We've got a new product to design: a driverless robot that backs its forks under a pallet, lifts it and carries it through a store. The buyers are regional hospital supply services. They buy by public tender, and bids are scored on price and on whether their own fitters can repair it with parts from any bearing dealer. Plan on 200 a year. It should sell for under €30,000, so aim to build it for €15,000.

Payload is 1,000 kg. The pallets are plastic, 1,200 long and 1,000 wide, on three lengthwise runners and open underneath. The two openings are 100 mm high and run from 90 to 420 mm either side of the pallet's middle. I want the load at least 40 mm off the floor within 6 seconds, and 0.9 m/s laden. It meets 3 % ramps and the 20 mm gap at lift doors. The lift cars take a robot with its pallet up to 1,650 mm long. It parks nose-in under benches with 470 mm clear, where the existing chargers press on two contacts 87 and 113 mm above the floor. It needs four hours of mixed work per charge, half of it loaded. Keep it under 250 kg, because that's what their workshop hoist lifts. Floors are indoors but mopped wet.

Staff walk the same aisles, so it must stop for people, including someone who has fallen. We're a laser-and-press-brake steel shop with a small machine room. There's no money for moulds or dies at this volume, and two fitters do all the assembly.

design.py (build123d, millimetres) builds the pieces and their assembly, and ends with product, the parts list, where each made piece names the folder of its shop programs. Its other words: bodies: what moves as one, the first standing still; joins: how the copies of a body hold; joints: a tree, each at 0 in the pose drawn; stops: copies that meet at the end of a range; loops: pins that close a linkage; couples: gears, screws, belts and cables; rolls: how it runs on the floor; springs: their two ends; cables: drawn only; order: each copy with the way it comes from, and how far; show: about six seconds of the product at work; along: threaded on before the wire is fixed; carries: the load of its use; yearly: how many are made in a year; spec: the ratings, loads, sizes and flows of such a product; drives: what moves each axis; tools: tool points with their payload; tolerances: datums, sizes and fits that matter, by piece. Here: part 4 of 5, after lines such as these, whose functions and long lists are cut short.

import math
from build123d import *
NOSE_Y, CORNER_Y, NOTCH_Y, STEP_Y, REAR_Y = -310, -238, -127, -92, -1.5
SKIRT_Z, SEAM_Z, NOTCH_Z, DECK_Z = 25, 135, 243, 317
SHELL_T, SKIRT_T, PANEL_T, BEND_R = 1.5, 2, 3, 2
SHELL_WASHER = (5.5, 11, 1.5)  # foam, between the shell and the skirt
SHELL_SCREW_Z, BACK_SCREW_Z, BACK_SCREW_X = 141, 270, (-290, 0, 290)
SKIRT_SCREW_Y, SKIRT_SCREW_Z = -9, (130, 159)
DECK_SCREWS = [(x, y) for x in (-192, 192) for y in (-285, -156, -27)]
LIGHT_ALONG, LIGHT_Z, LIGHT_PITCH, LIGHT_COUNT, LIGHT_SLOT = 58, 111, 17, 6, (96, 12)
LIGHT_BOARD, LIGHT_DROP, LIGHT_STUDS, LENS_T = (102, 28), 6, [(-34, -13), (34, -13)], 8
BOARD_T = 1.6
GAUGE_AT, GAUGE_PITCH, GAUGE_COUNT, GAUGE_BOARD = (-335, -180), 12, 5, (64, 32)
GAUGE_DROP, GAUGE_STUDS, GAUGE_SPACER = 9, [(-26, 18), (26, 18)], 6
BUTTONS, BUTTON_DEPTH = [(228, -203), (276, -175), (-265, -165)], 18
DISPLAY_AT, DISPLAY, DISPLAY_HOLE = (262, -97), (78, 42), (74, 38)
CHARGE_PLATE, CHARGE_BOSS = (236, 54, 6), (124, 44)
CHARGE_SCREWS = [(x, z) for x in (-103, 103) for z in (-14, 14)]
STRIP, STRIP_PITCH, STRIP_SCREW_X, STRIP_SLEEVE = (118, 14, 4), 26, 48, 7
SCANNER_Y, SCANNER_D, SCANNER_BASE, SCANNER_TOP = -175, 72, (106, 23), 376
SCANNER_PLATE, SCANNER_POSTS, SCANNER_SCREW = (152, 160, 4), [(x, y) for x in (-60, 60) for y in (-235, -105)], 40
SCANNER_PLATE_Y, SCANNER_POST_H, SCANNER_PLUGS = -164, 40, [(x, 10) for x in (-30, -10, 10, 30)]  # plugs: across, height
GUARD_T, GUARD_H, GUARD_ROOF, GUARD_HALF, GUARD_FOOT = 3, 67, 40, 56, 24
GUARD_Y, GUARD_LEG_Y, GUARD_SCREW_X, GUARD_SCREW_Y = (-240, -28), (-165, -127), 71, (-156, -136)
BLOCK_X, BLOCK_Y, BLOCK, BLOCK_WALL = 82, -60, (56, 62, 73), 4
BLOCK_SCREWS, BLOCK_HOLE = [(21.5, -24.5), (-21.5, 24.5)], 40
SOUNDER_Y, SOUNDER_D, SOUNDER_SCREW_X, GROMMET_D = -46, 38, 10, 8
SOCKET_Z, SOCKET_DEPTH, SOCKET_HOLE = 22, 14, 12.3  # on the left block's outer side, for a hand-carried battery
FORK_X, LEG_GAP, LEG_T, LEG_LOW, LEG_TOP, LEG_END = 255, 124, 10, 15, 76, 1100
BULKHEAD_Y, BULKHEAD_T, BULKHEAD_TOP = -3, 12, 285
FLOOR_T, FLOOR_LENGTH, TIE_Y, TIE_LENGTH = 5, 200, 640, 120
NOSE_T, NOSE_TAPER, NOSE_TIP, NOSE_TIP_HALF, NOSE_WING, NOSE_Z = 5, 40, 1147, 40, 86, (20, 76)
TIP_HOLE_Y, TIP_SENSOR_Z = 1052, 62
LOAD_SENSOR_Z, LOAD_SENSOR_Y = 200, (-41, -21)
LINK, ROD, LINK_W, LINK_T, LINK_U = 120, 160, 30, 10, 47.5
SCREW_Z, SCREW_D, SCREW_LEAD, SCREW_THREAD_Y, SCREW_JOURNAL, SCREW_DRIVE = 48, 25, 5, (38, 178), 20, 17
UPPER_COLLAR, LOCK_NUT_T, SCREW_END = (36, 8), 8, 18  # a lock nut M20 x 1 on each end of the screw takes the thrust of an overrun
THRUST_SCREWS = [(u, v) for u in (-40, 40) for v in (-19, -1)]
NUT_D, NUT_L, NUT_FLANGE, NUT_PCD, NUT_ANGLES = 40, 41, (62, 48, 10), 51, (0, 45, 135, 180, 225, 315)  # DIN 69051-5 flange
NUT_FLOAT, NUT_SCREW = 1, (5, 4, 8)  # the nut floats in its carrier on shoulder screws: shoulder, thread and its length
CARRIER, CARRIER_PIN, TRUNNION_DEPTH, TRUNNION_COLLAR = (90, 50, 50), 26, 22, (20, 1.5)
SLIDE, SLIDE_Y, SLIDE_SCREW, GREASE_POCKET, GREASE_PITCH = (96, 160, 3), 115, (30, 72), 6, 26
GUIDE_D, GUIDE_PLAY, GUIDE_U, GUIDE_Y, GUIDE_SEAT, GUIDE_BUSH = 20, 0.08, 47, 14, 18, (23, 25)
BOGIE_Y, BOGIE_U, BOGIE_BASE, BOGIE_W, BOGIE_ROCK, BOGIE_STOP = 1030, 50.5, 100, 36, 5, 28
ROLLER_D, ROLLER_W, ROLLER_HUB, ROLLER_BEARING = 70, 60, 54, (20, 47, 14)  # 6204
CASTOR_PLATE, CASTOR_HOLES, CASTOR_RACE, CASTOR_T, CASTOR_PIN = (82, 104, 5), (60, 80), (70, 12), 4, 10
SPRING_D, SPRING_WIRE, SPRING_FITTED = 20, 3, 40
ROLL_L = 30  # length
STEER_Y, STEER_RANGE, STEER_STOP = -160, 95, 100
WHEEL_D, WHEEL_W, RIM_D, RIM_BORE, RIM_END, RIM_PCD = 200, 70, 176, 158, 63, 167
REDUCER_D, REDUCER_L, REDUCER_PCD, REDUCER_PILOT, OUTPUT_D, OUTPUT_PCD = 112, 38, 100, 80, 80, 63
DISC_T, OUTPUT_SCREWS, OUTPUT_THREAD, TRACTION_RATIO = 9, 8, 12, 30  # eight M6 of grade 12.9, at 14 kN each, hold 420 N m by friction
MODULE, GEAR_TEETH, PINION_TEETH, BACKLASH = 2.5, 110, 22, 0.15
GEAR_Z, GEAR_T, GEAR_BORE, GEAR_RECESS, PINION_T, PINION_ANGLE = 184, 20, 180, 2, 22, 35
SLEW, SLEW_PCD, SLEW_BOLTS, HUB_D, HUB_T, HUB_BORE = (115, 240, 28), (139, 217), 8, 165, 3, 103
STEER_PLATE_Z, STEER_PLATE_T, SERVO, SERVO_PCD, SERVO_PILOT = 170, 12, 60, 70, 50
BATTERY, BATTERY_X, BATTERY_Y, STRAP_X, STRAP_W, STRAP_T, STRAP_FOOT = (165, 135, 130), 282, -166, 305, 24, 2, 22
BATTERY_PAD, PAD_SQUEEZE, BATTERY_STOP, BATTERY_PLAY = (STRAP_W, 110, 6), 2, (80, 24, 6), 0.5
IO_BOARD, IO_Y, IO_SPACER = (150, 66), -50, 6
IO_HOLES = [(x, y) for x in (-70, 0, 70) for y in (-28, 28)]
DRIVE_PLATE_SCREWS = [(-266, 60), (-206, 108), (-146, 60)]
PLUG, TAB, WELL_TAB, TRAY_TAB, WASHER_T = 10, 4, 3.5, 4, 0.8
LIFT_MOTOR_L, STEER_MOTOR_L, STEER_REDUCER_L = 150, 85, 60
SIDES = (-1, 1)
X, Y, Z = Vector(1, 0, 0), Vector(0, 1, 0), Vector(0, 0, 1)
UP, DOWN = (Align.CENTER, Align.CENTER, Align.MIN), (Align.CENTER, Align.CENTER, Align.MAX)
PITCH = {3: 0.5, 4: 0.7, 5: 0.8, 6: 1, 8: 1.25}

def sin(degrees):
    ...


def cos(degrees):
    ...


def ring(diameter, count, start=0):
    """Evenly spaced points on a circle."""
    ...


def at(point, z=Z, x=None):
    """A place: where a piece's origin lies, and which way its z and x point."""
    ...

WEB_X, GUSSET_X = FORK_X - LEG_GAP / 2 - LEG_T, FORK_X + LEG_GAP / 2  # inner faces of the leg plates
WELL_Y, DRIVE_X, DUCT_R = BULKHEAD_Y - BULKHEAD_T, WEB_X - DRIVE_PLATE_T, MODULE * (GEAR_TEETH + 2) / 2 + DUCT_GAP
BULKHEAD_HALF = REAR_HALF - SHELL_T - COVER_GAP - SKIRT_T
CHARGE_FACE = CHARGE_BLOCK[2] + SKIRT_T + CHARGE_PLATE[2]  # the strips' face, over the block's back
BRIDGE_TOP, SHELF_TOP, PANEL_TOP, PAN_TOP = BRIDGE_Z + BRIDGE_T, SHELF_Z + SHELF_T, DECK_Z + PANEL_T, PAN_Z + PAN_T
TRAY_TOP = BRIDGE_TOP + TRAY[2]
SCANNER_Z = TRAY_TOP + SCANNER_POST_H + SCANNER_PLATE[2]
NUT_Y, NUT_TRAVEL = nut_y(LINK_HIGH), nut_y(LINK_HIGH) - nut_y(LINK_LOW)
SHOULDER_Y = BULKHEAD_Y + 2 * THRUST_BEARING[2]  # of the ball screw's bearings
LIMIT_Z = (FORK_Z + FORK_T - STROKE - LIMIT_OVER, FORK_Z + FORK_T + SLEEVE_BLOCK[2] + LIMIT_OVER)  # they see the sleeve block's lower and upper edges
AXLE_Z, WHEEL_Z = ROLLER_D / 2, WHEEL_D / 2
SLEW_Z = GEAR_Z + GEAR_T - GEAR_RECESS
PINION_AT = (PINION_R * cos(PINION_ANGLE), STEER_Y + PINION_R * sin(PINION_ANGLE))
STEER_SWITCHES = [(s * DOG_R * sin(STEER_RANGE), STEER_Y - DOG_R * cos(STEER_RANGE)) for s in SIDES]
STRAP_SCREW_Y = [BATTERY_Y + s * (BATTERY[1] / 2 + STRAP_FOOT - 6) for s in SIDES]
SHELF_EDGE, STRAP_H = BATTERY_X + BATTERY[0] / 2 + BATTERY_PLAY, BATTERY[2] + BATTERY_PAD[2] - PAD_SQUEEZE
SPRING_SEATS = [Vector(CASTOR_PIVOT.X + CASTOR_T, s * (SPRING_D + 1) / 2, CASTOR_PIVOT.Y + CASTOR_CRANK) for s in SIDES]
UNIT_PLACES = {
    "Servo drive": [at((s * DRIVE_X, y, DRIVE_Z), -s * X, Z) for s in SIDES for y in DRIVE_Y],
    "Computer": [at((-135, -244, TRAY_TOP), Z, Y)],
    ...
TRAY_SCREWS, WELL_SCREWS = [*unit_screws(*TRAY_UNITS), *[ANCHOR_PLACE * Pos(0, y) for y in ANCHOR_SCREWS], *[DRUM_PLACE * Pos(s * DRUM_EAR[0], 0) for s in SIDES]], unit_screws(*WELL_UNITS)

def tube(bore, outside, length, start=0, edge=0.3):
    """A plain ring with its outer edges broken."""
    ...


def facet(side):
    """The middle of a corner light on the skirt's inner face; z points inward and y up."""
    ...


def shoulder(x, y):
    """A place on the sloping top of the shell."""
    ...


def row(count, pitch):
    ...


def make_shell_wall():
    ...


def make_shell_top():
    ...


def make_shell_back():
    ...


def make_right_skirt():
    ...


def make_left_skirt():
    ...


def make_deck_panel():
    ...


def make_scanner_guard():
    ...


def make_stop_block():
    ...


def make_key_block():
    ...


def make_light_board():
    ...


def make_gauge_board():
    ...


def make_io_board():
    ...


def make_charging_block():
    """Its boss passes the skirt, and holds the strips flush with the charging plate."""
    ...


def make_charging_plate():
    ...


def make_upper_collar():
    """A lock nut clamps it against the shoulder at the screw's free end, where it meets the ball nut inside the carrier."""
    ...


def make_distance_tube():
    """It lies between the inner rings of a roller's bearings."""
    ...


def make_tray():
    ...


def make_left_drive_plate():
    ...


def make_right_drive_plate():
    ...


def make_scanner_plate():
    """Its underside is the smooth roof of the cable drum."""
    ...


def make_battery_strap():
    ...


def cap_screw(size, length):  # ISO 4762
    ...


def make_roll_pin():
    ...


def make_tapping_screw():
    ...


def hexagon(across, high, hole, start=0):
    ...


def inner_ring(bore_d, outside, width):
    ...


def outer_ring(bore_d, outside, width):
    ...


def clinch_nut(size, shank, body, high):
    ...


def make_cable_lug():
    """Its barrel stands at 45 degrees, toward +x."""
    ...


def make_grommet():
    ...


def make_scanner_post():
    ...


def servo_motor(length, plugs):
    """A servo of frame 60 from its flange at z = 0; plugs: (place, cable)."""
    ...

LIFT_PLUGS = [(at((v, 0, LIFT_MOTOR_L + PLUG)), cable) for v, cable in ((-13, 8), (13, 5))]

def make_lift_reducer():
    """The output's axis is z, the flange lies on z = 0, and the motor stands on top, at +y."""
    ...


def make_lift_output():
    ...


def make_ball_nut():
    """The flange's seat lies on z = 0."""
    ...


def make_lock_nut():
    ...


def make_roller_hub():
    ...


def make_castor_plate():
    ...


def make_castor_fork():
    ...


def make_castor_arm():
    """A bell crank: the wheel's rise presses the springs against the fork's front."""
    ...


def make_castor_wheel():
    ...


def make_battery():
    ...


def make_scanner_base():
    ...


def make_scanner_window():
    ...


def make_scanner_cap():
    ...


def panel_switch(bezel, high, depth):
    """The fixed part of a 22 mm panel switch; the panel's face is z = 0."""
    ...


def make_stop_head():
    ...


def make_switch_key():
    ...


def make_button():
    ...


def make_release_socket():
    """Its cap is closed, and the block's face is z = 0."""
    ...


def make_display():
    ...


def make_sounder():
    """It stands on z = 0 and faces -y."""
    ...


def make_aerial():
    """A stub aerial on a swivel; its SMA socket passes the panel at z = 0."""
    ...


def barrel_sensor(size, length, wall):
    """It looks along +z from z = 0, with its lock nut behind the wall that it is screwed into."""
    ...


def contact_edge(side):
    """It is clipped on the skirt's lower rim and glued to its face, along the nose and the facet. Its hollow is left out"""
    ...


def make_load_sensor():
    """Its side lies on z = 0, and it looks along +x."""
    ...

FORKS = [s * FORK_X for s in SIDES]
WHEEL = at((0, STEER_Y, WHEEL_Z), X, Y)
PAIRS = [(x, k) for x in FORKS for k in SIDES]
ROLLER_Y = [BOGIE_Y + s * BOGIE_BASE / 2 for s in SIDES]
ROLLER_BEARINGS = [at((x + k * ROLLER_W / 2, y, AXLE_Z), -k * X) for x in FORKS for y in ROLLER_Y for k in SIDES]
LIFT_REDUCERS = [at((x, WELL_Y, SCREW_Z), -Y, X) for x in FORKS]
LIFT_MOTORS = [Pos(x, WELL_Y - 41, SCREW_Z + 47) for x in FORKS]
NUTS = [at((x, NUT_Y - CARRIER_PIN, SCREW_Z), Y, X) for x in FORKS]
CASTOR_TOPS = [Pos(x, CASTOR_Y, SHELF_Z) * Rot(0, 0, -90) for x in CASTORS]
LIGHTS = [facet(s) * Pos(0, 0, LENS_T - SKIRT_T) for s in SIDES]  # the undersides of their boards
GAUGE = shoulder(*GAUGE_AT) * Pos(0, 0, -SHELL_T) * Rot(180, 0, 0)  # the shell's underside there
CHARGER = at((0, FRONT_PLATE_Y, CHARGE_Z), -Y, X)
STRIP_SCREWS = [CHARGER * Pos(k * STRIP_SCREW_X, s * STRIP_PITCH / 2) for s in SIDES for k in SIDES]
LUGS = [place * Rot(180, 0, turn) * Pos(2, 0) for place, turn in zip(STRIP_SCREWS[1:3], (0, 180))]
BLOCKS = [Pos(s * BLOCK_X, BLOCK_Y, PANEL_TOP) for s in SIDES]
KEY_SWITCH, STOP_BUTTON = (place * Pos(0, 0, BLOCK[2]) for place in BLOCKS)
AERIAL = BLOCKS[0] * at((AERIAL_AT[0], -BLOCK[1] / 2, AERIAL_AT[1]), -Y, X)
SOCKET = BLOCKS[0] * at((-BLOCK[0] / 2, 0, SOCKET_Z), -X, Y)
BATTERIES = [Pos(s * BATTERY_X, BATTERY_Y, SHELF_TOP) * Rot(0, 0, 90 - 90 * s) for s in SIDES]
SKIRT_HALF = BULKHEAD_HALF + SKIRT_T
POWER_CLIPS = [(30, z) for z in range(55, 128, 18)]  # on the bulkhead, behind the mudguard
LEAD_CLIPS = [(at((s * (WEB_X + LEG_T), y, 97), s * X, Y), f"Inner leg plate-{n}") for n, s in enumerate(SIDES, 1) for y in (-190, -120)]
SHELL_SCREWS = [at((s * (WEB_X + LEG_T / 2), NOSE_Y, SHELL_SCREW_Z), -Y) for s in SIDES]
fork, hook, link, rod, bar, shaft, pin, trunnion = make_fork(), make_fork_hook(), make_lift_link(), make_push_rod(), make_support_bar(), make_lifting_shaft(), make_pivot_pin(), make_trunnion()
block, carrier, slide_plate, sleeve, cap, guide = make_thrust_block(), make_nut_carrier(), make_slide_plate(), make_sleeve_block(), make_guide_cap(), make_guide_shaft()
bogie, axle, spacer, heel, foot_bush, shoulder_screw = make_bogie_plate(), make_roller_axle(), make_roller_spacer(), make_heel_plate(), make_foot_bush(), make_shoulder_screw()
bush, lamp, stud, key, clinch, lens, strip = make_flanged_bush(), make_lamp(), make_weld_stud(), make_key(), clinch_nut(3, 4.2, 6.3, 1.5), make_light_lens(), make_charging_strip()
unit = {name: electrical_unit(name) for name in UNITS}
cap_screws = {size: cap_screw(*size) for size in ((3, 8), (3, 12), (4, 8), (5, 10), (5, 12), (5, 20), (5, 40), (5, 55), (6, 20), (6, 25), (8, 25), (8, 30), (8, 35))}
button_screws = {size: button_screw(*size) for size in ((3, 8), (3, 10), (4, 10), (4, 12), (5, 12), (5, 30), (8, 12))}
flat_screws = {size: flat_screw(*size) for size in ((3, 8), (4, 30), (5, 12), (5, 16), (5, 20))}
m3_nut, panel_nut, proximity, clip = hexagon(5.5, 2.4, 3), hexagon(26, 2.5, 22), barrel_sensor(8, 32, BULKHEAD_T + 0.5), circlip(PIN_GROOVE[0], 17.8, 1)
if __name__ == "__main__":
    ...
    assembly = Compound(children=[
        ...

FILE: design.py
        *[at((x, SCREW_THREAD_Y[1], SCREW_Z), Y, X) * make_upper_collar() for x in FORKS],  # Upper collar
        *[at((x, SCREW_THREAD_Y[1] + UPPER_COLLAR[1], SCREW_Z), Y) * make_lock_nut() for x in FORKS],  # Collar nut
        *[place * make_ball_nut() for place in NUTS],  # Ball nut
        *[place * carrier for place in NUTS],  # Nut carrier
        *[place * at((NUT_PCD / 2 * cos(a), NUT_PCD / 2 * sin(a), 0), -Z) * shoulder_screw for place in NUTS for a in NUT_ANGLES],  # Nut screw
        *[at((x + k * CARRIER[0] / 2, NUT_Y, SCREW_Z), k * X) * trunnion for x, k in PAIRS],  # Trunnion
        *[Pos(x, SLIDE_Y, LEG_LOW + FLOOR_T) * slide_plate for x in FORKS],  # Slide plate
        *[Pos(x + k * SLIDE_SCREW[0], SLIDE_Y + SLIDE_SCREW[1], LEG_LOW + FLOOR_T + SLIDE[2]) * flat_screws[3, 8] for x, k in PAIRS],  # Slide screw
        *[place * make_lift_reducer() for place in LIFT_REDUCERS],  # Lift reducer
        *[place * make_lift_output() for place in LIFT_REDUCERS],  # Lift output
        *[place * servo_motor(LIFT_MOTOR_L, LIFT_PLUGS) for place in LIFT_MOTORS],  # Lift motor
        *[place * Pos(u, v, 10) * cap_screw(6, 35) for place in LIFT_REDUCERS for u, v in THRUST_SCREWS],  # Lift reducer screw
        *[at((x + k * (BOGIE_U + LINK_T / 2), ROLLER_Y[0], AXLE_Z), k * X, Y) * bogie for x, k in PAIRS],  # Bogie plate
        *[at((x + k * (BOGIE_U + LINK_T), BOGIE_Y, AXLE_Z), k * X) * bush for x, k in PAIRS],  # Bogie bush
        *[at((x, y, AXLE_Z), X) * axle for x in FORKS for y in ROLLER_Y],  # Roller axle
        *[place * Rot(180, 0, 0) * spacer for place in ROLLER_BEARINGS],  # Roller spacer
        *[at((x - ROLLER_W / 2 + ROLLER_BEARING[2], y, AXLE_Z), X) * make_distance_tube() for x in FORKS for y in ROLLER_Y],  # Distance tube
        *[Pos(x + k * (BOGIE_U + LINK_T / 2), y, AXLE_Z + ROLL_L / 2) * make_roll_pin() for x in FORKS for y in ROLLER_Y for k in SIDES],  # Axle pin
        *[place * inner_ring(*ROLLER_BEARING) for place in ROLLER_BEARINGS],  # Roller bearing inner
        *[place * outer_ring(*ROLLER_BEARING) for place in ROLLER_BEARINGS],  # Roller bearing outer
        *[at((x, y, AXLE_Z), X) * make_roller_hub() for x in FORKS for y in ROLLER_Y],  # Roller hub
        *[at((x, y, AXLE_Z), X) * tube(ROLLER_HUB, ROLLER_D, ROLLER_W, -ROLLER_W / 2, edge=2) for x in FORKS for y in ROLLER_Y],  # Roller tread
        *[place * make_castor_plate() for place in CASTOR_TOPS],  # Castor plate
        *[place * make_castor_fork() for place in CASTOR_TOPS],  # Castor fork
        *[place * make_castor_arm() for place in CASTOR_TOPS],  # Castor arm
        *[place * at(seat, X) * tube(SPRING_D - 2 * SPRING_WIRE, SPRING_D, SPRING_FITTED, edge=0) for place in CASTOR_TOPS for seat in SPRING_SEATS],  # Castor spring
        *[place * make_castor_wheel() for place in CASTOR_TOPS],  # Castor wheel
        *[place * at((j * CASTOR_HOLES[0] / 2, k * CASTOR_HOLES[1] / 2, -CASTOR_PLATE[2]), -Z) * button_screws[8, 12] for place in CASTOR_TOPS for j in SIDES for k in SIDES],  # Castor screw
        at((-WEB_X, 0, 0), X, Y) * make_left_drive_plate(),  # Left drive plate-1
        at((DRIVE_X, 0, 0), X, Y) * make_right_drive_plate(),  # Right drive plate-1
        *[at((s * (WEB_X + LEG_T), y, z), s * X) * cap_screw(5, 16) for s in SIDES for y, z in DRIVE_PLATE_SCREWS],  # Drive plate screw
        *[place * unit["Servo drive"] for place in UNIT_PLACES["Servo drive"]],  # Servo drive
        *[place * unit["Contactor"] for place in UNIT_PLACES["Contactor"]],  # Contactor
        UNIT_PLACES["Fuse holder"][0] * unit["Fuse holder"],  # Fuse holder-1
        UNIT_PLACES["Distribution block"][0] * unit["Distribution block"],  # Distribution block-1
        UNIT_PLACES["Precharge unit"][0] * unit["Precharge unit"],  # Precharge unit-1
        UNIT_PLACES["Brake chopper"][0] * unit["Brake chopper"],  # Brake chopper-1
        *[place * Pos(0, 0, WELL_TAB) * cap_screws[4, 8] for place in WELL_SCREWS],  # Well screw
        Pos(0, 0, BRIDGE_TOP) * make_tray(),  # Tray-1
        UNIT_PLACES["Computer"][0] * unit["Computer"],  # Computer-1
        UNIT_PLACES["Safety controller"][0] * unit["Safety controller"],  # Safety controller-1
        UNIT_PLACES["Converter"][0] * unit["Converter"],  # Converter-1
        UNIT_PLACES["Wireless client"][0] * unit["Wireless client"],  # Wireless client-1
        UNIT_PLACES["Inertial sensor"][0] * unit["Inertial sensor"],  # Inertial sensor-1
        *[place * Pos(0, 0, TRAY_TAB) * cap_screws[3, 8] for place in TRAY_SCREWS],  # Tray screw
        Pos(0, IO_Y, TRAY_TOP + IO_SPACER) * make_io_board(),  # IO board-1
        *[Pos(x, IO_Y + y, TRAY_TOP) * tube(3.2, 6, IO_SPACER, edge=0) for x, y in IO_HOLES],  # Board spacer
        *[Pos(x, IO_Y + y, TRAY_TOP + IO_SPACER + BOARD_T) * cap_screws[3, 12] for x, y in IO_HOLES],  # Board screw
        *[Pos(x, y, TRAY_TOP) * make_scanner_post() for x, y in SCANNER_POSTS],  # Scanner post
        Pos(0, 0, TRAY_TOP + SCANNER_POST_H) * make_scanner_plate(),  # Scanner plate-1
        *[Pos(x, y, SCANNER_Z) * cap_screws[5, 12] for x, y in SCANNER_POSTS],  # Scanner plate screw
        Pos(0, SCANNER_Y, SCANNER_Z) * make_scanner_base(),  # Scanner base-1
        Pos(0, SCANNER_Y, SCANNER_Z) * make_scanner_window(),  # Scanner window-1
        Pos(0, SCANNER_Y, SCANNER_Z) * make_scanner_cap(),  # Scanner cap-1
        *[at((j * SCANNER_SCREW, SCANNER_Y + k * SCANNER_SCREW, SCANNER_Z - SCANNER_PLATE[2]), -Z) * flat_screws[5, 12] for j in SIDES for k in SIDES],  # Scanner screw
        *[place * make_battery() for place in BATTERIES],  # Battery
        *[Pos(s * STRAP_X, BATTERY_Y, SHELF_TOP) * Rot(0, 0, 90) * make_battery_strap() for s in SIDES],  # Battery strap
        *[Pos(s * STRAP_X, BATTERY_Y, SHELF_TOP + STRAP_H) * Box(*BATTERY_PAD, align=DOWN) for s in SIDES],  # Battery pad
        *[Pos(s * STRAP_X, y, SHELF_TOP + STRAP_T) * cap_screws[5, 10] for s in SIDES for y in STRAP_SCREW_Y],  # Strap screw
        *[at((s * (FORK_X + GUIDE_U), BULKHEAD_Y + 0.5, z), Y) * proximity for s in SIDES for z in LIMIT_Z],  # Lift switch
        *[at((x, y, GEAR_Z + 39), -Z) * barrel_sensor(8, 32, BRIDGE_TOP - GEAR_Z - 39) for x, y in STEER_SWITCHES],  # Steering switch
        *[at((x, NOSE_TIP - 1, TIP_SENSOR_Z), Y) * barrel_sensor(12, 22, NOSE_T - 1) for x in FORKS],  # Tip sensor
        *[at((s * BULKHEAD_HALF, sum(LOAD_SENSOR_Y) / 2, LOAD_SENSOR_Z), -s * X, Y) * make_load_sensor() for s in SIDES],  # Load sensor
        *[at((s * SKIRT_HALF, y, LOAD_SENSOR_Z), s * X) * button_screws[3, 8] for s in SIDES for y in LOAD_SENSOR_Y],  # Sensor screw
        CHARGER * make_charging_block(),  # Charging block-1
        *[CHARGER * Pos(0, s * STRIP_PITCH / 2, CHARGE_FACE - STRIP[2]) * strip for s in SIDES],  # Charging strip
        *[place * Pos(0, 0, CHARGE_FACE) * flat_screws[4, 30] for place in STRIP_SCREWS],  # Strip screw
        *[place * tube(4.3, STRIP_SLEEVE, CHARGE_FACE - STRIP[2], edge=0) for place in STRIP_SCREWS],  # Strip sleeve
        *[place * make_cable_lug() for place in LUGS],  # Cable lug
        *[place * Rot(180, 0, 0) * tube(4.3, 9, WASHER_T, edge=0) for place in STRIP_SCREWS[::3]],  # Strip washer
        *[place * Rot(180, 0, 0) * Pos(0, 0, WASHER_T) * hexagon(7, 3.2, 4) for place in STRIP_SCREWS],  # Strip nut
        Location() * make_left_skirt(),  # Left skirt-1
        Location() * make_right_skirt(),  # Right skirt-1
        Location() * contact_edge(-1),  # Left contact edge-1
        Location() * contact_edge(1),  # Right contact edge-1
        CHARGER * Pos(0, 0, CHARGE_FACE - CHARGE_PLATE[2]) * make_charging_plate(),  # Charging plate-1
        *[CHARGER * Pos(x, y, CHARGE_FACE) * button_screws[5, 30] for x, y in CHARGE_SCREWS],  # Nose screw
        *[at((s * SKIRT_HALF, SKIRT_SCREW_Y, z), s * X) * button_screws[5, 12] for s in SIDES for z in SKIRT_SCREW_Z],  # Skirt screw
        *[place * Rot(0, 180, 0) * lens for place in LIGHTS],  # Light lens
        *[place * make_light_board() for place in LIGHTS],  # Light board
        *[place * at((x, y, 0), -Z, X) * lamp for place in LIGHTS for x, y in row(LIGHT_COUNT, LIGHT_PITCH)],  # Blue lamp
        *[facet(s) * Pos(x, y) * stud for s in SIDES for x, y in LIGHT_STUDS],  # Light stud
        *[place * Pos(x, y, BOARD_T) * m3_nut for place in LIGHTS for x, y in LIGHT_STUDS],  # Light nut
        Location() * make_shell_wall(),  # Shell wall-1
        Location() * make_shell_top(),  # Shell top-1
        at((0, REAR_Y, 0), -Y, X) * make_shell_back(),  # Shell back-1
        *[place * button_screws[4, 12] for place in SHELL_SCREWS],  # Shell screw
        *[place * tube(*SHELL_WASHER, -SHELL_T - SHELL_WASHER[2], edge=0) for place in SHELL_SCREWS],  # Shell washer
        *[at((x, REAR_Y, BACK_SCREW_Z), Y) * button_screws[5, 12] for x in BACK_SCREW_X],  # Back screw
        *[at((x, y, DECK_Z - SHELL_T), -Z) * clinch for x, y in DECK_SCREWS],  # Deck nut
        GAUGE * Pos(0, 0, GAUGE_SPACER) * make_gauge_board(),  # Gauge board-1
        *[GAUGE * at((x, y, GAUGE_SPACER), -Z, X) * lamp for x, y in row(GAUGE_COUNT, GAUGE_PITCH)],  # Green lamp
        *[GAUGE * Pos(x, -y) * stud for x, y in GAUGE_STUDS],  # Gauge stud
        *[GAUGE * Pos(x, -y, 0.8) * tube(3.2, 6, GAUGE_SPACER - 0.8, edge=0) for x, y in GAUGE_STUDS],  # Gauge spacer
        *[GAUGE * Pos(x, -y, GAUGE_SPACER + BOARD_T) * m3_nut for x, y in GAUGE_STUDS],  # Gauge nut
        *[shoulder(*p) * make_button() for p in BUTTONS],  # Button
        *[shoulder(*p) * Pos(0, 0, -SHELL_T - 2.5) * panel_nut for p in BUTTONS],  # Button nut
        shoulder(*DISPLAY_AT) * make_display(),  # Display-1
        Pos(0, 0, DECK_Z) * make_deck_panel(),  # Deck panel-1
        Pos(0, SOUNDER_Y, DECK_Z) * make_grommet(),  # Grommet-1
        *[Pos(x, y, PANEL_TOP) * flat_screws[3, 8] for x, y in DECK_SCREWS],  # Deck screw
        Pos(0, 0, PANEL_TOP) * make_scanner_guard(),  # Scanner guard-1
        *[Pos(s * GUARD_SCREW_X, y, PANEL_TOP + GUARD_T) * button_screws[4, 10] for s in SIDES for y in GUARD_SCREW_Y],  # Guard screw
        *[at((s * GUARD_SCREW_X, y, DECK_Z), -Z) * clinch_nut(4, 5.4, 7.9, 2) for s in SIDES for y in GUARD_SCREW_Y],  # Guard nut
        Pos(0, SOUNDER_Y, PANEL_TOP + GUARD_H) * make_sounder(),  # Sounder-1
        *[at((s * SOUNDER_SCREW_X, SOUNDER_Y, PANEL_TOP + GUARD_H - GUARD_T), -Z) * button_screws[3, 10] for s in SIDES],  # Sounder screw
        BLOCKS[0] * make_key_block(),  # Key block-1
        BLOCKS[1] * make_stop_block(),  # Stop block-1
        *[place * at((x, y, -PANEL_T), -Z) * make_tapping_screw() for place in BLOCKS for x, y in BLOCK_SCREWS],  # Block screw
        STOP_BUTTON * panel_switch(36, 12, 44),  # Stop button body-1
        STOP_BUTTON * make_stop_head(),  # Stop button head-1
        KEY_SWITCH * panel_switch(30, 8, 36),  # Key switch-1
        KEY_SWITCH * Pos(0, 0, 8) * make_switch_key(),  # Switch key-1
        *[place * Pos(0, 0, -BLOCK_WALL - 2.5) * panel_nut for place in (KEY_SWITCH, STOP_BUTTON)],  # Switch nut
        AERIAL * make_aerial(),  # Aerial-1
        AERIAL * Pos(0, 0, -BLOCK_WALL - 2) * hexagon(8, 2, 6.35),  # Aerial nut-1
        SOCKET * make_release_socket(),  # Release socket-1
        SOCKET * Pos(0, 0, -BLOCK_WALL - 2.5) * hexagon(16, 2.5, 12),  # Socket nut-1
    ])


def made(name, material, finish, **more):
    return {name: {"folder": name.lower().replace(" ", "_"), "material": material, "finish": finish, **more}}


def standard(size, *names, **more):
    return {name: {"bought": size, **more} for name in names}


def bought(description, *parts):
    """The pieces of one bought unit, each as (name, material, finish, grams, threads...)."""
    return {name: {"bought": description, "material": material, "finish": finish, "grams": grams, **({"threads": threads} if threads else {})} for name, material, finish, grams, *threads in parts}


def female(size, x, y, top, bottom, pitch=None):
    return {"male": False, "d": size, "pitch": pitch or PITCH[size], "from": [x, y, top], "to": [x, y, bottom]}


def male(size, pitch, top, bottom):
    return {"male": True, "d": size, "pitch": pitch, "from": [0, 0, top], "to": [0, 0, bottom]}


def copies(name, *numbers):
    return [f"{name}-{n}" for n in numbers]


def first(name, count):
    return copies(name, *range(1, count + 1))


def group(name, count, index):
    """The copies of a piece that belong to one side, or to one of several like assemblies."""
    return copies(name, *range(count * index + 1, count * index + count + 1))


def ones(*names):
    return [f"{name}-1" for name in names]


def put(names, way=None, travel=40):
    step = {"put": [names] if isinstance(names, str) else names}
    return step if way is None else {**step, "from": list(way), "travel": travel}


def built(name, steps, way, travel):
    """A group that is built on the bench, and then put in."""
    return [{"group": name, "steps": steps}, put(f"@{name}", way, travel)]


def hinge(name, on, point, axis, **more):
    return {"name": name, "type": "hinge", "on": on, "moves": name, "at": list(point), "axis": list(axis), **more}


def slide(name, on, point, axis, limits, **more):
    return {**hinge(name, on, point, axis, range=limits, **more), "type": "slide"}


S235, S355, DC01, C45, ALLOY_STEEL, FREE_CUTTING = "mild steel S235", "structural steel S355", "steel DC01", "steel C45", "alloy steel 42CrMo4", "free-cutting steel 11SMnPb30"
SHEET_ALLOY, BAR_ALLOY = "aluminium 5052-H32", "aluminium 6061-T6"
BLACK, WHITE, ZINC, GROUND, PLASTIC = "#1c1d21 paint", "#f2f2f0 paint", "zinc steel", "ground steel", "black plastic"

PIECES = {
    **{k: v for name in ("Bulkhead", "Inner leg plate", "Outer leg plate", "Bridge", "Left shelf", "Right shelf", "Fork", "Fork hook", "Heel plate", "Leg nose", "Scanner guard") for k, v in made(name, S355, BLACK).items()},
    **{k: v for name in ("Leg floor", "Leg tie", "Bogie stop", "Battery stop", "Cable tube", "Belly pan", "Mudguard", "Left duct wall", "Right duct wall", "Left skirt", "Right skirt") for k, v in made(name, S235, BLACK).items()},
    **{k: v for name in ("Lift link", "Push rod", "Support bar", "Bogie plate", "Motor cheek", "Stub cheek", "Nut carrier") for k, v in made(name, S355, ZINC).items()},
    **{k: v for name in ("Front plate", "Thrust block", "Sleeve block", "Guide cap", "Steering plate", "Encoder plate", "Battery strap", "Wheel rim", "Cable saddle") for k, v in made(name, S235, ZINC).items()},
    **{k: v for name in ("Ring gear", "Pinion", "Motor shaft", "Wheel disc", "Rotor hub", "Roller axle", "Lower collar", "Upper collar") for k, v in made(name, C45, "blackened steel").items()},
    **made("Lifting shaft", ALLOY_STEEL, "blackened steel"), **made("Trunnion", ALLOY_STEEL, "blackened steel"),
    **{k: v for name in ("Shell wall", "Shell top", "Shell back") for k, v in made(name, DC01, WHITE).items()},
    **made("Pivot pin", C45, GROUND), **made("Guide shaft", C45, GROUND), **made("Roller spacer", FREE_CUTTING, ZINC), **made("Distance tube", FREE_CUTTING, ZINC),
    **made("Motor housing", BAR_ALLOY, "aluminium"), **made("Slew hub", BAR_ALLOY, "aluminium"), **made("Cable anchor", BAR_ALLOY, "aluminium"),
    **made("Tray", SHEET_ALLOY, "aluminium"), **made("Scanner plate", SHEET_ALLOY, "aluminium"), **made("Deck panel", SHEET_ALLOY, BLACK), **made("Charging plate", SHEET_ALLOY, BLACK),
    **made("Left drive plate", SHEET_ALLOY, "aluminium"), **made("Right drive plate", SHEET_ALLOY, "aluminium"),
    **made("Cable clamp", "PA12", PLASTIC), **made("Cable drum", "PA12", PLASTIC), **made("Stop block", "PA12", PLASTIC), **made("Key block", "PA12", PLASTIC),
    **made("Slide plate", "phosphor bronze", "bronze"), **made("Charging strip", "brass C260", "brass"), **made("Charging block", "acetal (POM)", PLASTIC), **made("Light lens", "acrylic", "#1414b4 plastic"),
    **made("Light board", "FR4", "green plastic"), **made("Gauge board", "FR4", "green plastic"), **made("IO board", "FR4", "green plastic"),
    # Every screw in a metal thread is set with medium threadlocker. Socket cap screws are of grade 12.9.
    **standard("ISO4762 M3x8", "Tray screw", "Encoder screw"), **standard("ISO4762 M3x12", "Board screw", "Clamp screw"), **standard("ISO4762 M4x8", "Well screw", "Saddle screw"),
    **standard("ISO4762 M5x10", "Strap screw"), **standard("ISO4762 M5x12", "Pinion screw", "Scanner plate screw"), **standard("ISO4762 M5x16", "Front screw", "Drive plate screw"), **standard("ISO4762 M5x20", "Rim screw"), **standard("ISO4762 M5x40", "Reducer screw"),
    **standard("ISO4762 M5x55", "Brake screw"), **standard("ISO4762 M6x20", "Mesh screw", "Flange screw"), **standard("ISO4762 M6x25", "Housing screw"), **standard("ISO4017 M6x20", "Steering plate screw"),
    **standard("ISO4762 M6x35", "Lift reducer screw"), **standard("ISO4762 M8x25", "Cap screw"), **standard("ISO4762 M8x30", "Cheek screw"), **standard("ISO4762 M8x35", "Gear screw", "Bridge screw"),
    **standard("ISO7380 M3x8", "Sensor screw", finish=ZINC), **standard("ISO7380 M3x10", "Sounder screw"), **standard("ISO7380 M4x10", "Guard screw", finish="blackened steel"), **standard("ISO7380 M4x12", "Shell screw", finish="blackened steel"),
    **standard("ISO7380 M5x12", "Skirt screw", "Back screw", "Pan screw", finish=ZINC), **standard("ISO7380 M5x30", "Nose screw", finish=ZINC), **standard("ISO7380 M8x12", "Castor screw"),
    **standard("ISO10642 M3x8", "Slide screw", "Deck screw", finish="blackened steel"), **standard("ISO10642 M4x30", "Strip screw", finish=ZINC), **standard("ISO10642 M5x16", "Sleeve screw"),
    **standard("ISO10642 M5x12", "Scanner screw"), **standard("ISO10642 M5x20", "Steering motor screw"), **standard("TAPPING 3.5x13", "Block screw"),
    **standard("ISO4032 M3", "Light nut", "Gauge nut"), **standard("ISO4032 M4", "Strip nut"), **standard("ISO7089 M4", "Strip washer"), **standard("CLINCH M3", "Deck nut"), **standard("CLINCH M4", "Guard nut"),
    **standard("ISO2338 6x20", "Cheek dowel"), **standard("ISO2338 8x28", "Sleeve dowel"),
    **bought("slotted spring pin ISO 8752 4 x 30, heavy duty, 11.24 kN", ("Axle pin", "spring steel", "blackened steel", 1.77)),
    **bought("shoulder screw 5 x 10, M4, 12.9", ("Nut screw", "alloy steel", "blackened steel", 4, male(NUT_SCREW[1], PITCH[NUT_SCREW[1]], 0, -NUT_SCREW[2]))),
    **standard("wave spring washer 28 x 34 x 0.4, 3.2 free, 90 N at 2, for 6003", "Wave washer", material="spring steel", finish="blackened steel", grams=1, flexible=True),
    **bought("hardened dowel pin ISO 8734 10 m6 x 36", ("Steering stop", "bearing steel", GROUND, 22)), **bought("hardened dowel pin ISO 8734 8 m6 x 32", ("Steering dog", "bearing steel", GROUND, 12.5)),
    **standard("LED 5", "Blue lamp", finish="#5a78ff plastic"), **standard("LED 5", "Green lamp", finish="#50f078 plastic"),
    **standard("BEARING 6003", "Motor bearing inner", "Motor bearing outer"), **standard("BEARING 6205", "Stub bearing inner", "Stub bearing outer"),
    **standard("BEARING 6204", "Roller bearing inner", "Roller bearing outer"),
    **bought("sealed needle bearing track roller NAST 15 ZZUU, 15 x 35 x 16, static 14.3 kN", ("Lift roller inner", "bearing steel", GROUND, 36), ("Lift roller outer", "bearing steel", GROUND, 36)),
    **bought("sealed ball bearing 61826-2RS C4, 130 x 165 x 18", ("Wheel bearing inner", "bearing steel", GROUND, 330), ("Wheel bearing outer", "bearing steel", GROUND, 600)),
    **bought("sealed angular contact ball bearing 7204-2RS, 20 x 47 x 14, for pairing", ("Thrust bearing inner", "bearing steel", GROUND, 36), ("Thrust bearing outer", "bearing steel", GROUND, 74)),
    **bought("sealed four-point slewing bearing 115 x 240 x 28, static 135 kN", ("Slewing outer ring", "bearing steel", GROUND, 4200),
             ("Slewing inner ring", "bearing steel", GROUND, 2600, *[female(8, x, y, SLEW[2], 0) for x, y in ring(SLEW_PCD[0], SLEW_BOLTS, 22.5)])),
    **bought("flanged composite bush 15 x 17 x 9, flange 23", *[(name, "steel-backed bronze and PTFE", "bronze", 5) for name in ("Link head bush", "Rod foot bush", "Rod head bush", "Bogie bush")]),
    **bought("wrapped composite bush 20 x 23 x 25", ("Guide bush", "steel-backed bronze and PTFE", "bronze", 19)),
    **bought("flanged bronze bush with graphite plugs 15 x 19 x 14, flange 25 x 4", ("Link foot bush", "bronze", "bronze", 19)),
    **standard("shaft circlip DIN 471 15 x 1", "Pin circlip", "Shaft circlip", "Trunnion circlip", material="spring steel", finish="blackened steel", grams=0.7, flexible=True),
    **standard("shaft circlip DIN 471 25 x 1.2", "Stub circlip", material="spring steel", finish="blackened steel", grams=1.9, flexible=True),
    **standard("shaft circlip DIN 471 14 x 1", "Brake circlip", material="spring steel", finish="blackened steel", grams=0.6, flexible=True),
    **bought("large washer 5.3 x 20 x 1.5", ("Pinion washer", "steel", ZINC, 3.4)),
    **bought("self-adhesive foam washer 5.5 x 11 x 1.5", ("Shell washer", "EPDM foam", "black rubber", 0.1)), **bought("peelable shim washer 6 x 12 x 1", ("Mesh shim", "stainless steel", "steel", 0.7)),
    **bought("large washer ISO 7093 6.4 x 18 x 1.6", ("Steering plate washer", "steel", ZINC, 2.8)), **bought("round spacer 4.3 x 7 x 18, brass", ("Strip sleeve", "brass", "brass", 3.6)),
    **bought("rubber edge trim for 12 plate, cut to 200", ("Edge trim", "EPDM rubber", "black rubber", 7)), **bought("rubber lead-through bush 4.4 x 7 x 13", ("Lead bush", "EPDM rubber", "black rubber", 0.5)),
    **bought("rubber edge trim for 10 plate, cut to 160", ("Window trim", "EPDM rubber", "black rubber", 5)), **bought("rubber edge trim for 12 plate, cut to 150", ("Notch trim", "EPDM rubber", "black rubber", 5)),
    **bought("self-adhesive stand-off cable clip, 14 high, for 8", ("Power clip", "PA6", PLASTIC, 1)), **bought("self-adhesive cable clip, for 5", ("Lead clip", "PA6", PLASTIC, 0.6)),
    **bought("self-adhesive foam strip 24 x 6, cut to 110", ("Battery pad", "EPDM foam", "black rubber", 2.4)),
    **bought("parallel key DIN 6885 A 5 x 5 x 16", ("Key", C45, GROUND, 3)), **bought("slotted lock nut M20 x 1, self-locking", *[(name, "steel", "blackened steel", 25, female(SCREW_JOURNAL, 0, 0, LOCK_NUT_T, 0, 1)) for name in ("Lock nut", "Collar nut")]),
    **bought("weld stud M3 x 12, wide flange", *[(name, "mild steel S235", "copper", 0.7, male(3, 0.5, 12, 1.5)) for name in ("Light stud", "Gauge stud")]),
    **bought("rubber grommet for a hole of 8 in 3 sheet", ("Grommet", "rubber", "black rubber", 0.4)), **bought("tubular cable lug 10 mm2, M4, 45 degrees", ("Cable lug", "copper", "tin", 4)),
    **bought("round spacer M3 x 6, nylon", ("Board spacer", "PA6", "white plastic", 0.2)), **bought("round spacer M3 x 5.2, nylon", ("Gauge spacer", "PA6", "white plastic", 0.2)),
    **bought("hexagon standoff M5 x 40, male and female", ("Scanner post", "steel", ZINC, 18, male(5, 0.8, 0, -14), female(5, 0, 0, SCANNER_POST_H, SCANNER_POST_H - 12))),
    **bought("hex lock nut M22x1, 26 across flats", *[(name, "brass", "nickel", 4, female(22, 0, 0, 2.5, 0, 1)) for name in ("Button nut", "Switch nut")]),
    **bought("SMA panel nut 1/4-36", ("Aerial nut", "brass", "brass", 0.5, female(6.35, 0, 0, 2, 0, 0.706))),
    **bought("frameless servo motor 115 x 25, 48 V, 1.2 kW, 3.8 N m at 3000 rpm, peak 9 N m, three 4 mm2 leads", ("Traction stator", "laminated silicon steel", "steel", 550),
             ("Traction windings", "copper, potted", "copper", 370), ("Traction rotor", "steel ring with neodymium magnets", "nickel", 367)),
    **bought("flat planetary reducer 112, two stages, 30:1, 130 N m, peak 260 N m, sealed, with floating carrier flange", ("Wheel reducer case", "steel", "dark grey paint", 1500), ("Wheel reducer sun", "steel", GROUND, 70),
             ("Wheel reducer output", "steel", GROUND, 850, *[female(6, x, y, RIM_END, RIM_END - OUTPUT_THREAD) for x, y in ring(OUTPUT_PCD, OUTPUT_SCREWS)])),

    **bought("spring-applied brake 8 N m, 24 V 25 W, bore 14, with ground friction plate", ("Friction plate", "stainless steel", GROUND, 83), ("Brake body", "steel", ZINC, 1356), ("Brake disc", "steel hub, aluminium disc with linings", "black plastic", 144)),
    **bought("rubber cover ring for the brake, 103 x 1 x 18.5", ("Brake ring", "EPDM rubber", "black rubber", 8)),
    **bought("absolute safety kit encoder 40, PL d, bore 14, 17 bit with sine and cosine tracks, 5 V", ("Encoder case", "PC", PLASTIC, 18), ("Encoder hub", "steel", GROUND, 14)),
    **bought("press-on tyre 200 x 70, polyurethane 93 Shore A cast on a steel band, bored to 176 H7, 700 kg", ("Tyre band", "steel", "steel", 770), ("Tyre", "polyurethane", "#d9822b plastic", 490)),
    **bought("polyurethane load roller 70 x 60, seats for 6204, 93 Shore A, 350 kg", ("Roller hub", "steel", "steel", 390), ("Roller tread", "polyurethane", "#8c1c2c plastic", 110)),
    **bought("servo gearmotor 48 V 400 W, 1.27 N m at 3000 rpm, multiturn safety encoder PL d with sine and cosine tracks, planetary reducer 30:1",
             ("Steering reducer", "steel", "aluminium", 1000, *[female(5, x, y, 0, -12) for x, y in ring(SERVO_PCD, 4, 45)]), ("Steering motor", "aluminium", "black paint", 1100),
             ("Steering shaft", "steel", GROUND, 100, female(5, 0, 0, GEAR_Z - 1.5 - STEER_PLATE_Z + PINION_T, GEAR_Z - 15.5 - STEER_PLATE_Z + PINION_T))),
    **bought("servo gearmotor 48 V 400 W, 1.27 N m at 3000 rpm, 24 V brake, absolute encoder, right-angle reducer 15:1",
             ("Lift reducer", "aluminium", "aluminium", 1500), ("Lift motor", "aluminium", "black paint", 1800), ("Lift output", "steel", GROUND, 200)),
    **bought("ball screw and nut 25 x 5, thread 140 long, 16.9 kN, with wipers, grease reservoir and key", ("Ball screw", "bearing steel", GROUND, 798, male(SCREW_JOURNAL, 1, BULKHEAD_Y - SHOULDER_Y + 1, WELL_Y + 3 - SHOULDER_Y),
              male(SCREW_JOURNAL, 1, SCREW_THREAD_Y[1] + SCREW_END - SHOULDER_Y, SCREW_THREAD_Y[1] + UPPER_COLLAR[1] - 2 - SHOULDER_Y)),
             ("Ball nut", "bearing steel", "grey steel", 368)),
    **bought("sprung swivel castor, top plate 104 x 82, 75 x 40 polyurethane on steel, 300 kg; 250 N as fitted, 40 N/mm, 20 of travel", ("Castor plate", ZINC, ZINC, 540), ("Castor fork", ZINC, ZINC, 770),
             ("Castor arm", ZINC, ZINC, 240), ("Castor spring", "spring steel", "blackened steel", 22), ("Castor wheel", "polyurethane on steel", "#d9822b plastic", 620)),
    **bought("LiFePO4 battery pack 25.6 V 23 Ah, 80 A, with protection, thermistors and CAN", ("Battery", "steel case", "#2a4f8f paint", 6500)),
    **bought("servo drive 48 V (80 V at most), 30 A, peak 70 A, CANopen, safe torque off, limit switch inputs, sine and cosine pass-through, 24 V logic supply and brake output", ("Servo drive", "aluminium", "dark grey paint", 330)),
    **bought("fanless navigation computer 24 V 20 W, with PoE port", ("Computer", "aluminium", "aluminium", 750)), **bought("safety controller 24 V 5 W, PL e, two channels, with two-axis speed and position monitor and CAN gateway", ("Safety controller", "PC", "#e8c41c plastic", 380)),
    **bought("DC converter 48 V (80 V at most) to 24 V, 200 W, three diode inputs, remote on, outputs fused at 3 A", ("Converter", "aluminium", "aluminium", 450)), **bought("wireless client 5 GHz, powered over Ethernet, 4 W", ("Wireless client", "aluminium", "dark grey paint", 130)),
    **bought("inertial sensor, six axes, USB, 5 V", ("Inertial sensor", "aluminium", "#c0281e paint", 25)), **bought("DC contactor 80 V 100 A, coil 24 V 4 W with suppressor, mirror contact, fused taps", ("Contactor", "PBT", PLASTIC, 190)),
    **bought("fuse holder with fuses 63 A, 40 A and 2 x 10 A, 80 V", ("Fuse holder", "PBT", "#c0281e plastic", 130)), **bought("two-pole fused distribution block 80 V 125 A, two ways of 40 A and three of 15 A, fuses under a lid on top", ("Distribution block", "PBT", "grey plastic", 240)),
    **bought("precharge unit 80 V: relay with 24 V coil and resistor 22 ohm 50 W", ("Precharge unit", "aluminium", "aluminium", 70)),
    **bought("brake chopper 60 V, 40 A, with resistor 1.5 ohm, 100 W, 2.4 kW and 1.5 kJ a stop", ("Brake chopper", "aluminium", "aluminium", 260)),
    **bought("safety contact edge 24 V, 8.2 kohm, hollow clip-on profile 18 x 17, switches in 2, gives 9, cut to 390", *[(f"{side} contact edge", "EPDM rubber", "black rubber", 65) for side in ("Left", "Right")]),
    **bought("safety laser scanner, PL d, protective field 4 m, four field sets on two input pairs, two OSSD outputs, range data 30 m by Ethernet, 24 V 10 W", ("Scanner base", "aluminium", BLACK, 620, *[female(5, j * SCANNER_SCREW, k * SCANNER_SCREW, 0, 10) for j in SIDES for k in SIDES]),
             ("Scanner window", "acrylic", "#5a0f22 plastic", 140), ("Scanner cap", "ABS", PLASTIC, 40)),
    **bought("inductive switch M8 x 1, 24 V, with lock nut", *[(name, "stainless steel", "nickel", 14, male(8, 1, 0, -32)) for name in ("Lift switch", "Steering switch")]),
    **bought("photoelectric sensor M12 x 1, 24 V, with test input and lock nut", ("Tip sensor", "brass", "nickel", 18, male(12, 1, 0, -22))),
    **bought("photoelectric sensor 31 x 20 x 11, 24 V", ("Load sensor", "PBT", PLASTIC, 15, *[female(3, s * (LOAD_SENSOR_Y[1] - LOAD_SENSOR_Y[0]) / 2, 0, 0, 11) for s in SIDES])),
    **bought("emergency stop button 22 mm, 40 mm head, twist release, 2 NC, 24 V 6 A", ("Stop button body", "PA6", "#f0c81e plastic", 40, male(22, 1, 0, -14)), ("Stop button head", "PA6", "#d02020 plastic", 14)),
    **bought("key switch 22 mm, 2 positions, 1 NO, 80 V 3 A, with two through terminals of 5 A", ("Key switch", "zinc", PLASTIC, 45, male(22, 1, 0, -14)), ("Switch key", "brass", PLASTIC, 8)),
    **bought("short panel push button 22 mm, flush, 24 V 5 A", ("Button", "stainless steel", "steel", 23, male(22, 1, 0, -BUTTON_DEPTH))),
    **bought("status display 78 x 42, 24 V 1 W, with adhesive bezel", ("Display", "PC", "#26282c plastic", 45)),
    **bought("warning sounder 38 mm, 24 V 1 W", ("Sounder", "ABS", "#24262e plastic", 30, *[female(3, s * SOUNDER_SCREW_X, 0, 0, 9) for s in SIDES])),
    **bought("stub aerial 5 GHz on a swivel, SMA", ("Aerial", "TPU on brass", PLASTIC, 12, male(6.35, 0.706, 0, -9))),
    **bought("two-pole panel socket M12 x 1, 80 V 5 A, with cap", ("Release socket", "PA6", PLASTIC, 6, male(12, 1, 0, -SOCKET_DEPTH))),
    **bought("panel nut M12 x 1, 16 across flats", ("Socket nut", "brass", "nickel", 2, female(12, 0, 0, 2.5, 0, 1))),
}

BODIES = {
    "frame": ["Bulkhead-1"],  # with all that is not listed; the stop button, the key and the buttons stand at rest in it
    "steering": [*ones("Ring gear", "Steering dog", "Slewing outer ring", "Motor cheek", "Stub cheek", "Motor housing", "Traction stator", "Traction windings", "Wheel reducer case", "Wheel bearing inner", "Stub bearing outer",
                       "Wave washer", "Friction plate", "Brake body", "Brake ring", "Encoder plate", "Encoder case", "Cable saddle", "Cable clamp"), *first("Gear screw", 8), *first("Cheek screw", 4), *first("Cheek dowel", 4), *first("Housing screw", 6),
                 *first("Motor bearing outer", 2), *first("Reducer screw", 6), *first("Lead bush", 3), *first("Brake screw", 3), *first("Encoder screw", 2), *first("Saddle screw", 2), *first("Clamp screw", 2)],
    "wheel": [*ones("Wheel rim", "Tyre band", "Tyre", "Wheel disc", "Wheel reducer output", "Wheel bearing outer", "Stub bearing inner", "Stub circlip"), *first("Rim screw", 6), *first("Flange screw", OUTPUT_SCREWS)],
    "wheel motor": [*ones("Motor shaft", "Rotor hub", "Traction rotor", "Wheel reducer sun", "Brake disc", "Brake circlip", "Encoder hub"), *first("Key", 3), *first("Motor bearing inner", 2)],
    "pinion": ones("Pinion", "Steering shaft", "Pinion washer", "Pinion screw"),
}
JOINTS = [
    hinge("steering", "frame", (0, STEER_Y, SLEW_Z + SLEW[2] / 2), Z, range=[-STEER_RANGE, STEER_RANGE]),
    hinge("wheel", "steering", WHEEL.position, X),
    hinge("wheel motor", "steering", WHEEL.position, X),
    hinge("pinion", "frame", (*PINION_AT, STEER_PLATE_Z), Z),
]
COUPLES = [
    {"follows": "pinion", "drive": "steering", "ratio": -GEAR_TEETH / PINION_TEETH, "between": ["Pinion-1", "Ring gear-1"]},
    {"follows": "wheel motor", "drive": "wheel", "ratio": TRACTION_RATIO, "between": ["Wheel reducer sun-1", "Wheel reducer output-1"], "unit": True},
]
DRIVES = [
    {"joint": "steering", "by": ["Steering motor-1", "Steering shaft-1"], "rated": 160, "peak": 250, "speed": 60, "brake": False},
    {"joint": "wheel", "by": ["Traction stator-1", "Traction rotor-1"], "rated": 105, "peak": 240, "speed": 600, "brake": True},
]
LOOPS, STOPS, SPRINGS, ROLLING = [], [], [], [["wheel", "Tyre-1"]]

JOINS = [
    *[[plate, "Bulkhead-1", "weld"] for plate in (*first("Inner leg plate", 2), *first("Outer leg plate", 2), "Bridge-1")],
    *[["Bridge-1", web, "weld"] for web in (*first("Inner leg plate", 2), *ones("Left duct wall", "Right duct wall"))],
    ["Shell top-1", "Shell wall-1", "weld"], ["Shell back-1", "Shell wall-1", "weld"], ["Shell back-1", "Shell top-1", "weld"], ["Mudguard-1", "Belly pan-1", "weld"],
    *[[stud, "Shell top-1", "weld"] for stud in first("Gauge stud", 2)], *[[nut, "Deck panel-1", "press"] for nut in first("Guard nut", 4)],
    *[[trim, "Bridge-1", "glue"] for trim in (*first("Edge trim", 2), "Notch trim-1")], *[[bush, "Motor cheek-1", "press"] for bush in first("Lead bush", 3)],
    *[[trim, web, "glue"] for trim, web in zip(first("Window trim", 2), first("Inner leg plate", 2))],
    *[[clip, "Bulkhead-1", "glue"] for clip in first("Power clip", len(POWER_CLIPS))], *[[f"Lead clip-{n}", wall, "glue"] for n, (_, wall) in enumerate(LEAD_CLIPS, 1)],
    *[[nut, "Shell top-1", "press"] for nut in first("Deck nut", 6)], *[[lamp, "Gauge board-1", "solder"] for lamp in first("Green lamp", GAUGE_COUNT)], ["Display-1", "Shell top-1", "glue"],
    *[[pin, "Bridge-1", "press"] for pin in first("Steering stop", 2)], ["Steering dog-1", "Ring gear-1", "press"],
    ["Brake ring-1", "Brake body-1", "press"], ["Traction stator-1", "Motor housing-1", "glue"], ["Traction rotor-1", "Rotor hub-1", "glue"], ["Rotor hub-1", "Motor shaft-1", "press"], ["Encoder hub-1", "Motor shaft-1", "glue"],
    *[[inner, "Motor shaft-1", "press"] for inner in first("Motor bearing inner", 2)],
    ["Wheel bearing outer-1", "Wheel rim-1", "press"], ["Tyre band-1", "Wheel rim-1", "press"], ["Stub bearing inner-1", "Wheel disc-1", "press"],
    *[[pin, cheek, "press"] for i, cheek in enumerate(ones("Motor cheek", "Stub cheek")) for pin in group("Cheek dowel", 2, i)],
    *[[washer, "Shell wall-1", "glue"] for washer in first("Shell washer", 2)],
]
WELDING, BOGIES, LINKAGES, FITTING, SKIRTS = [], [], [], [], []
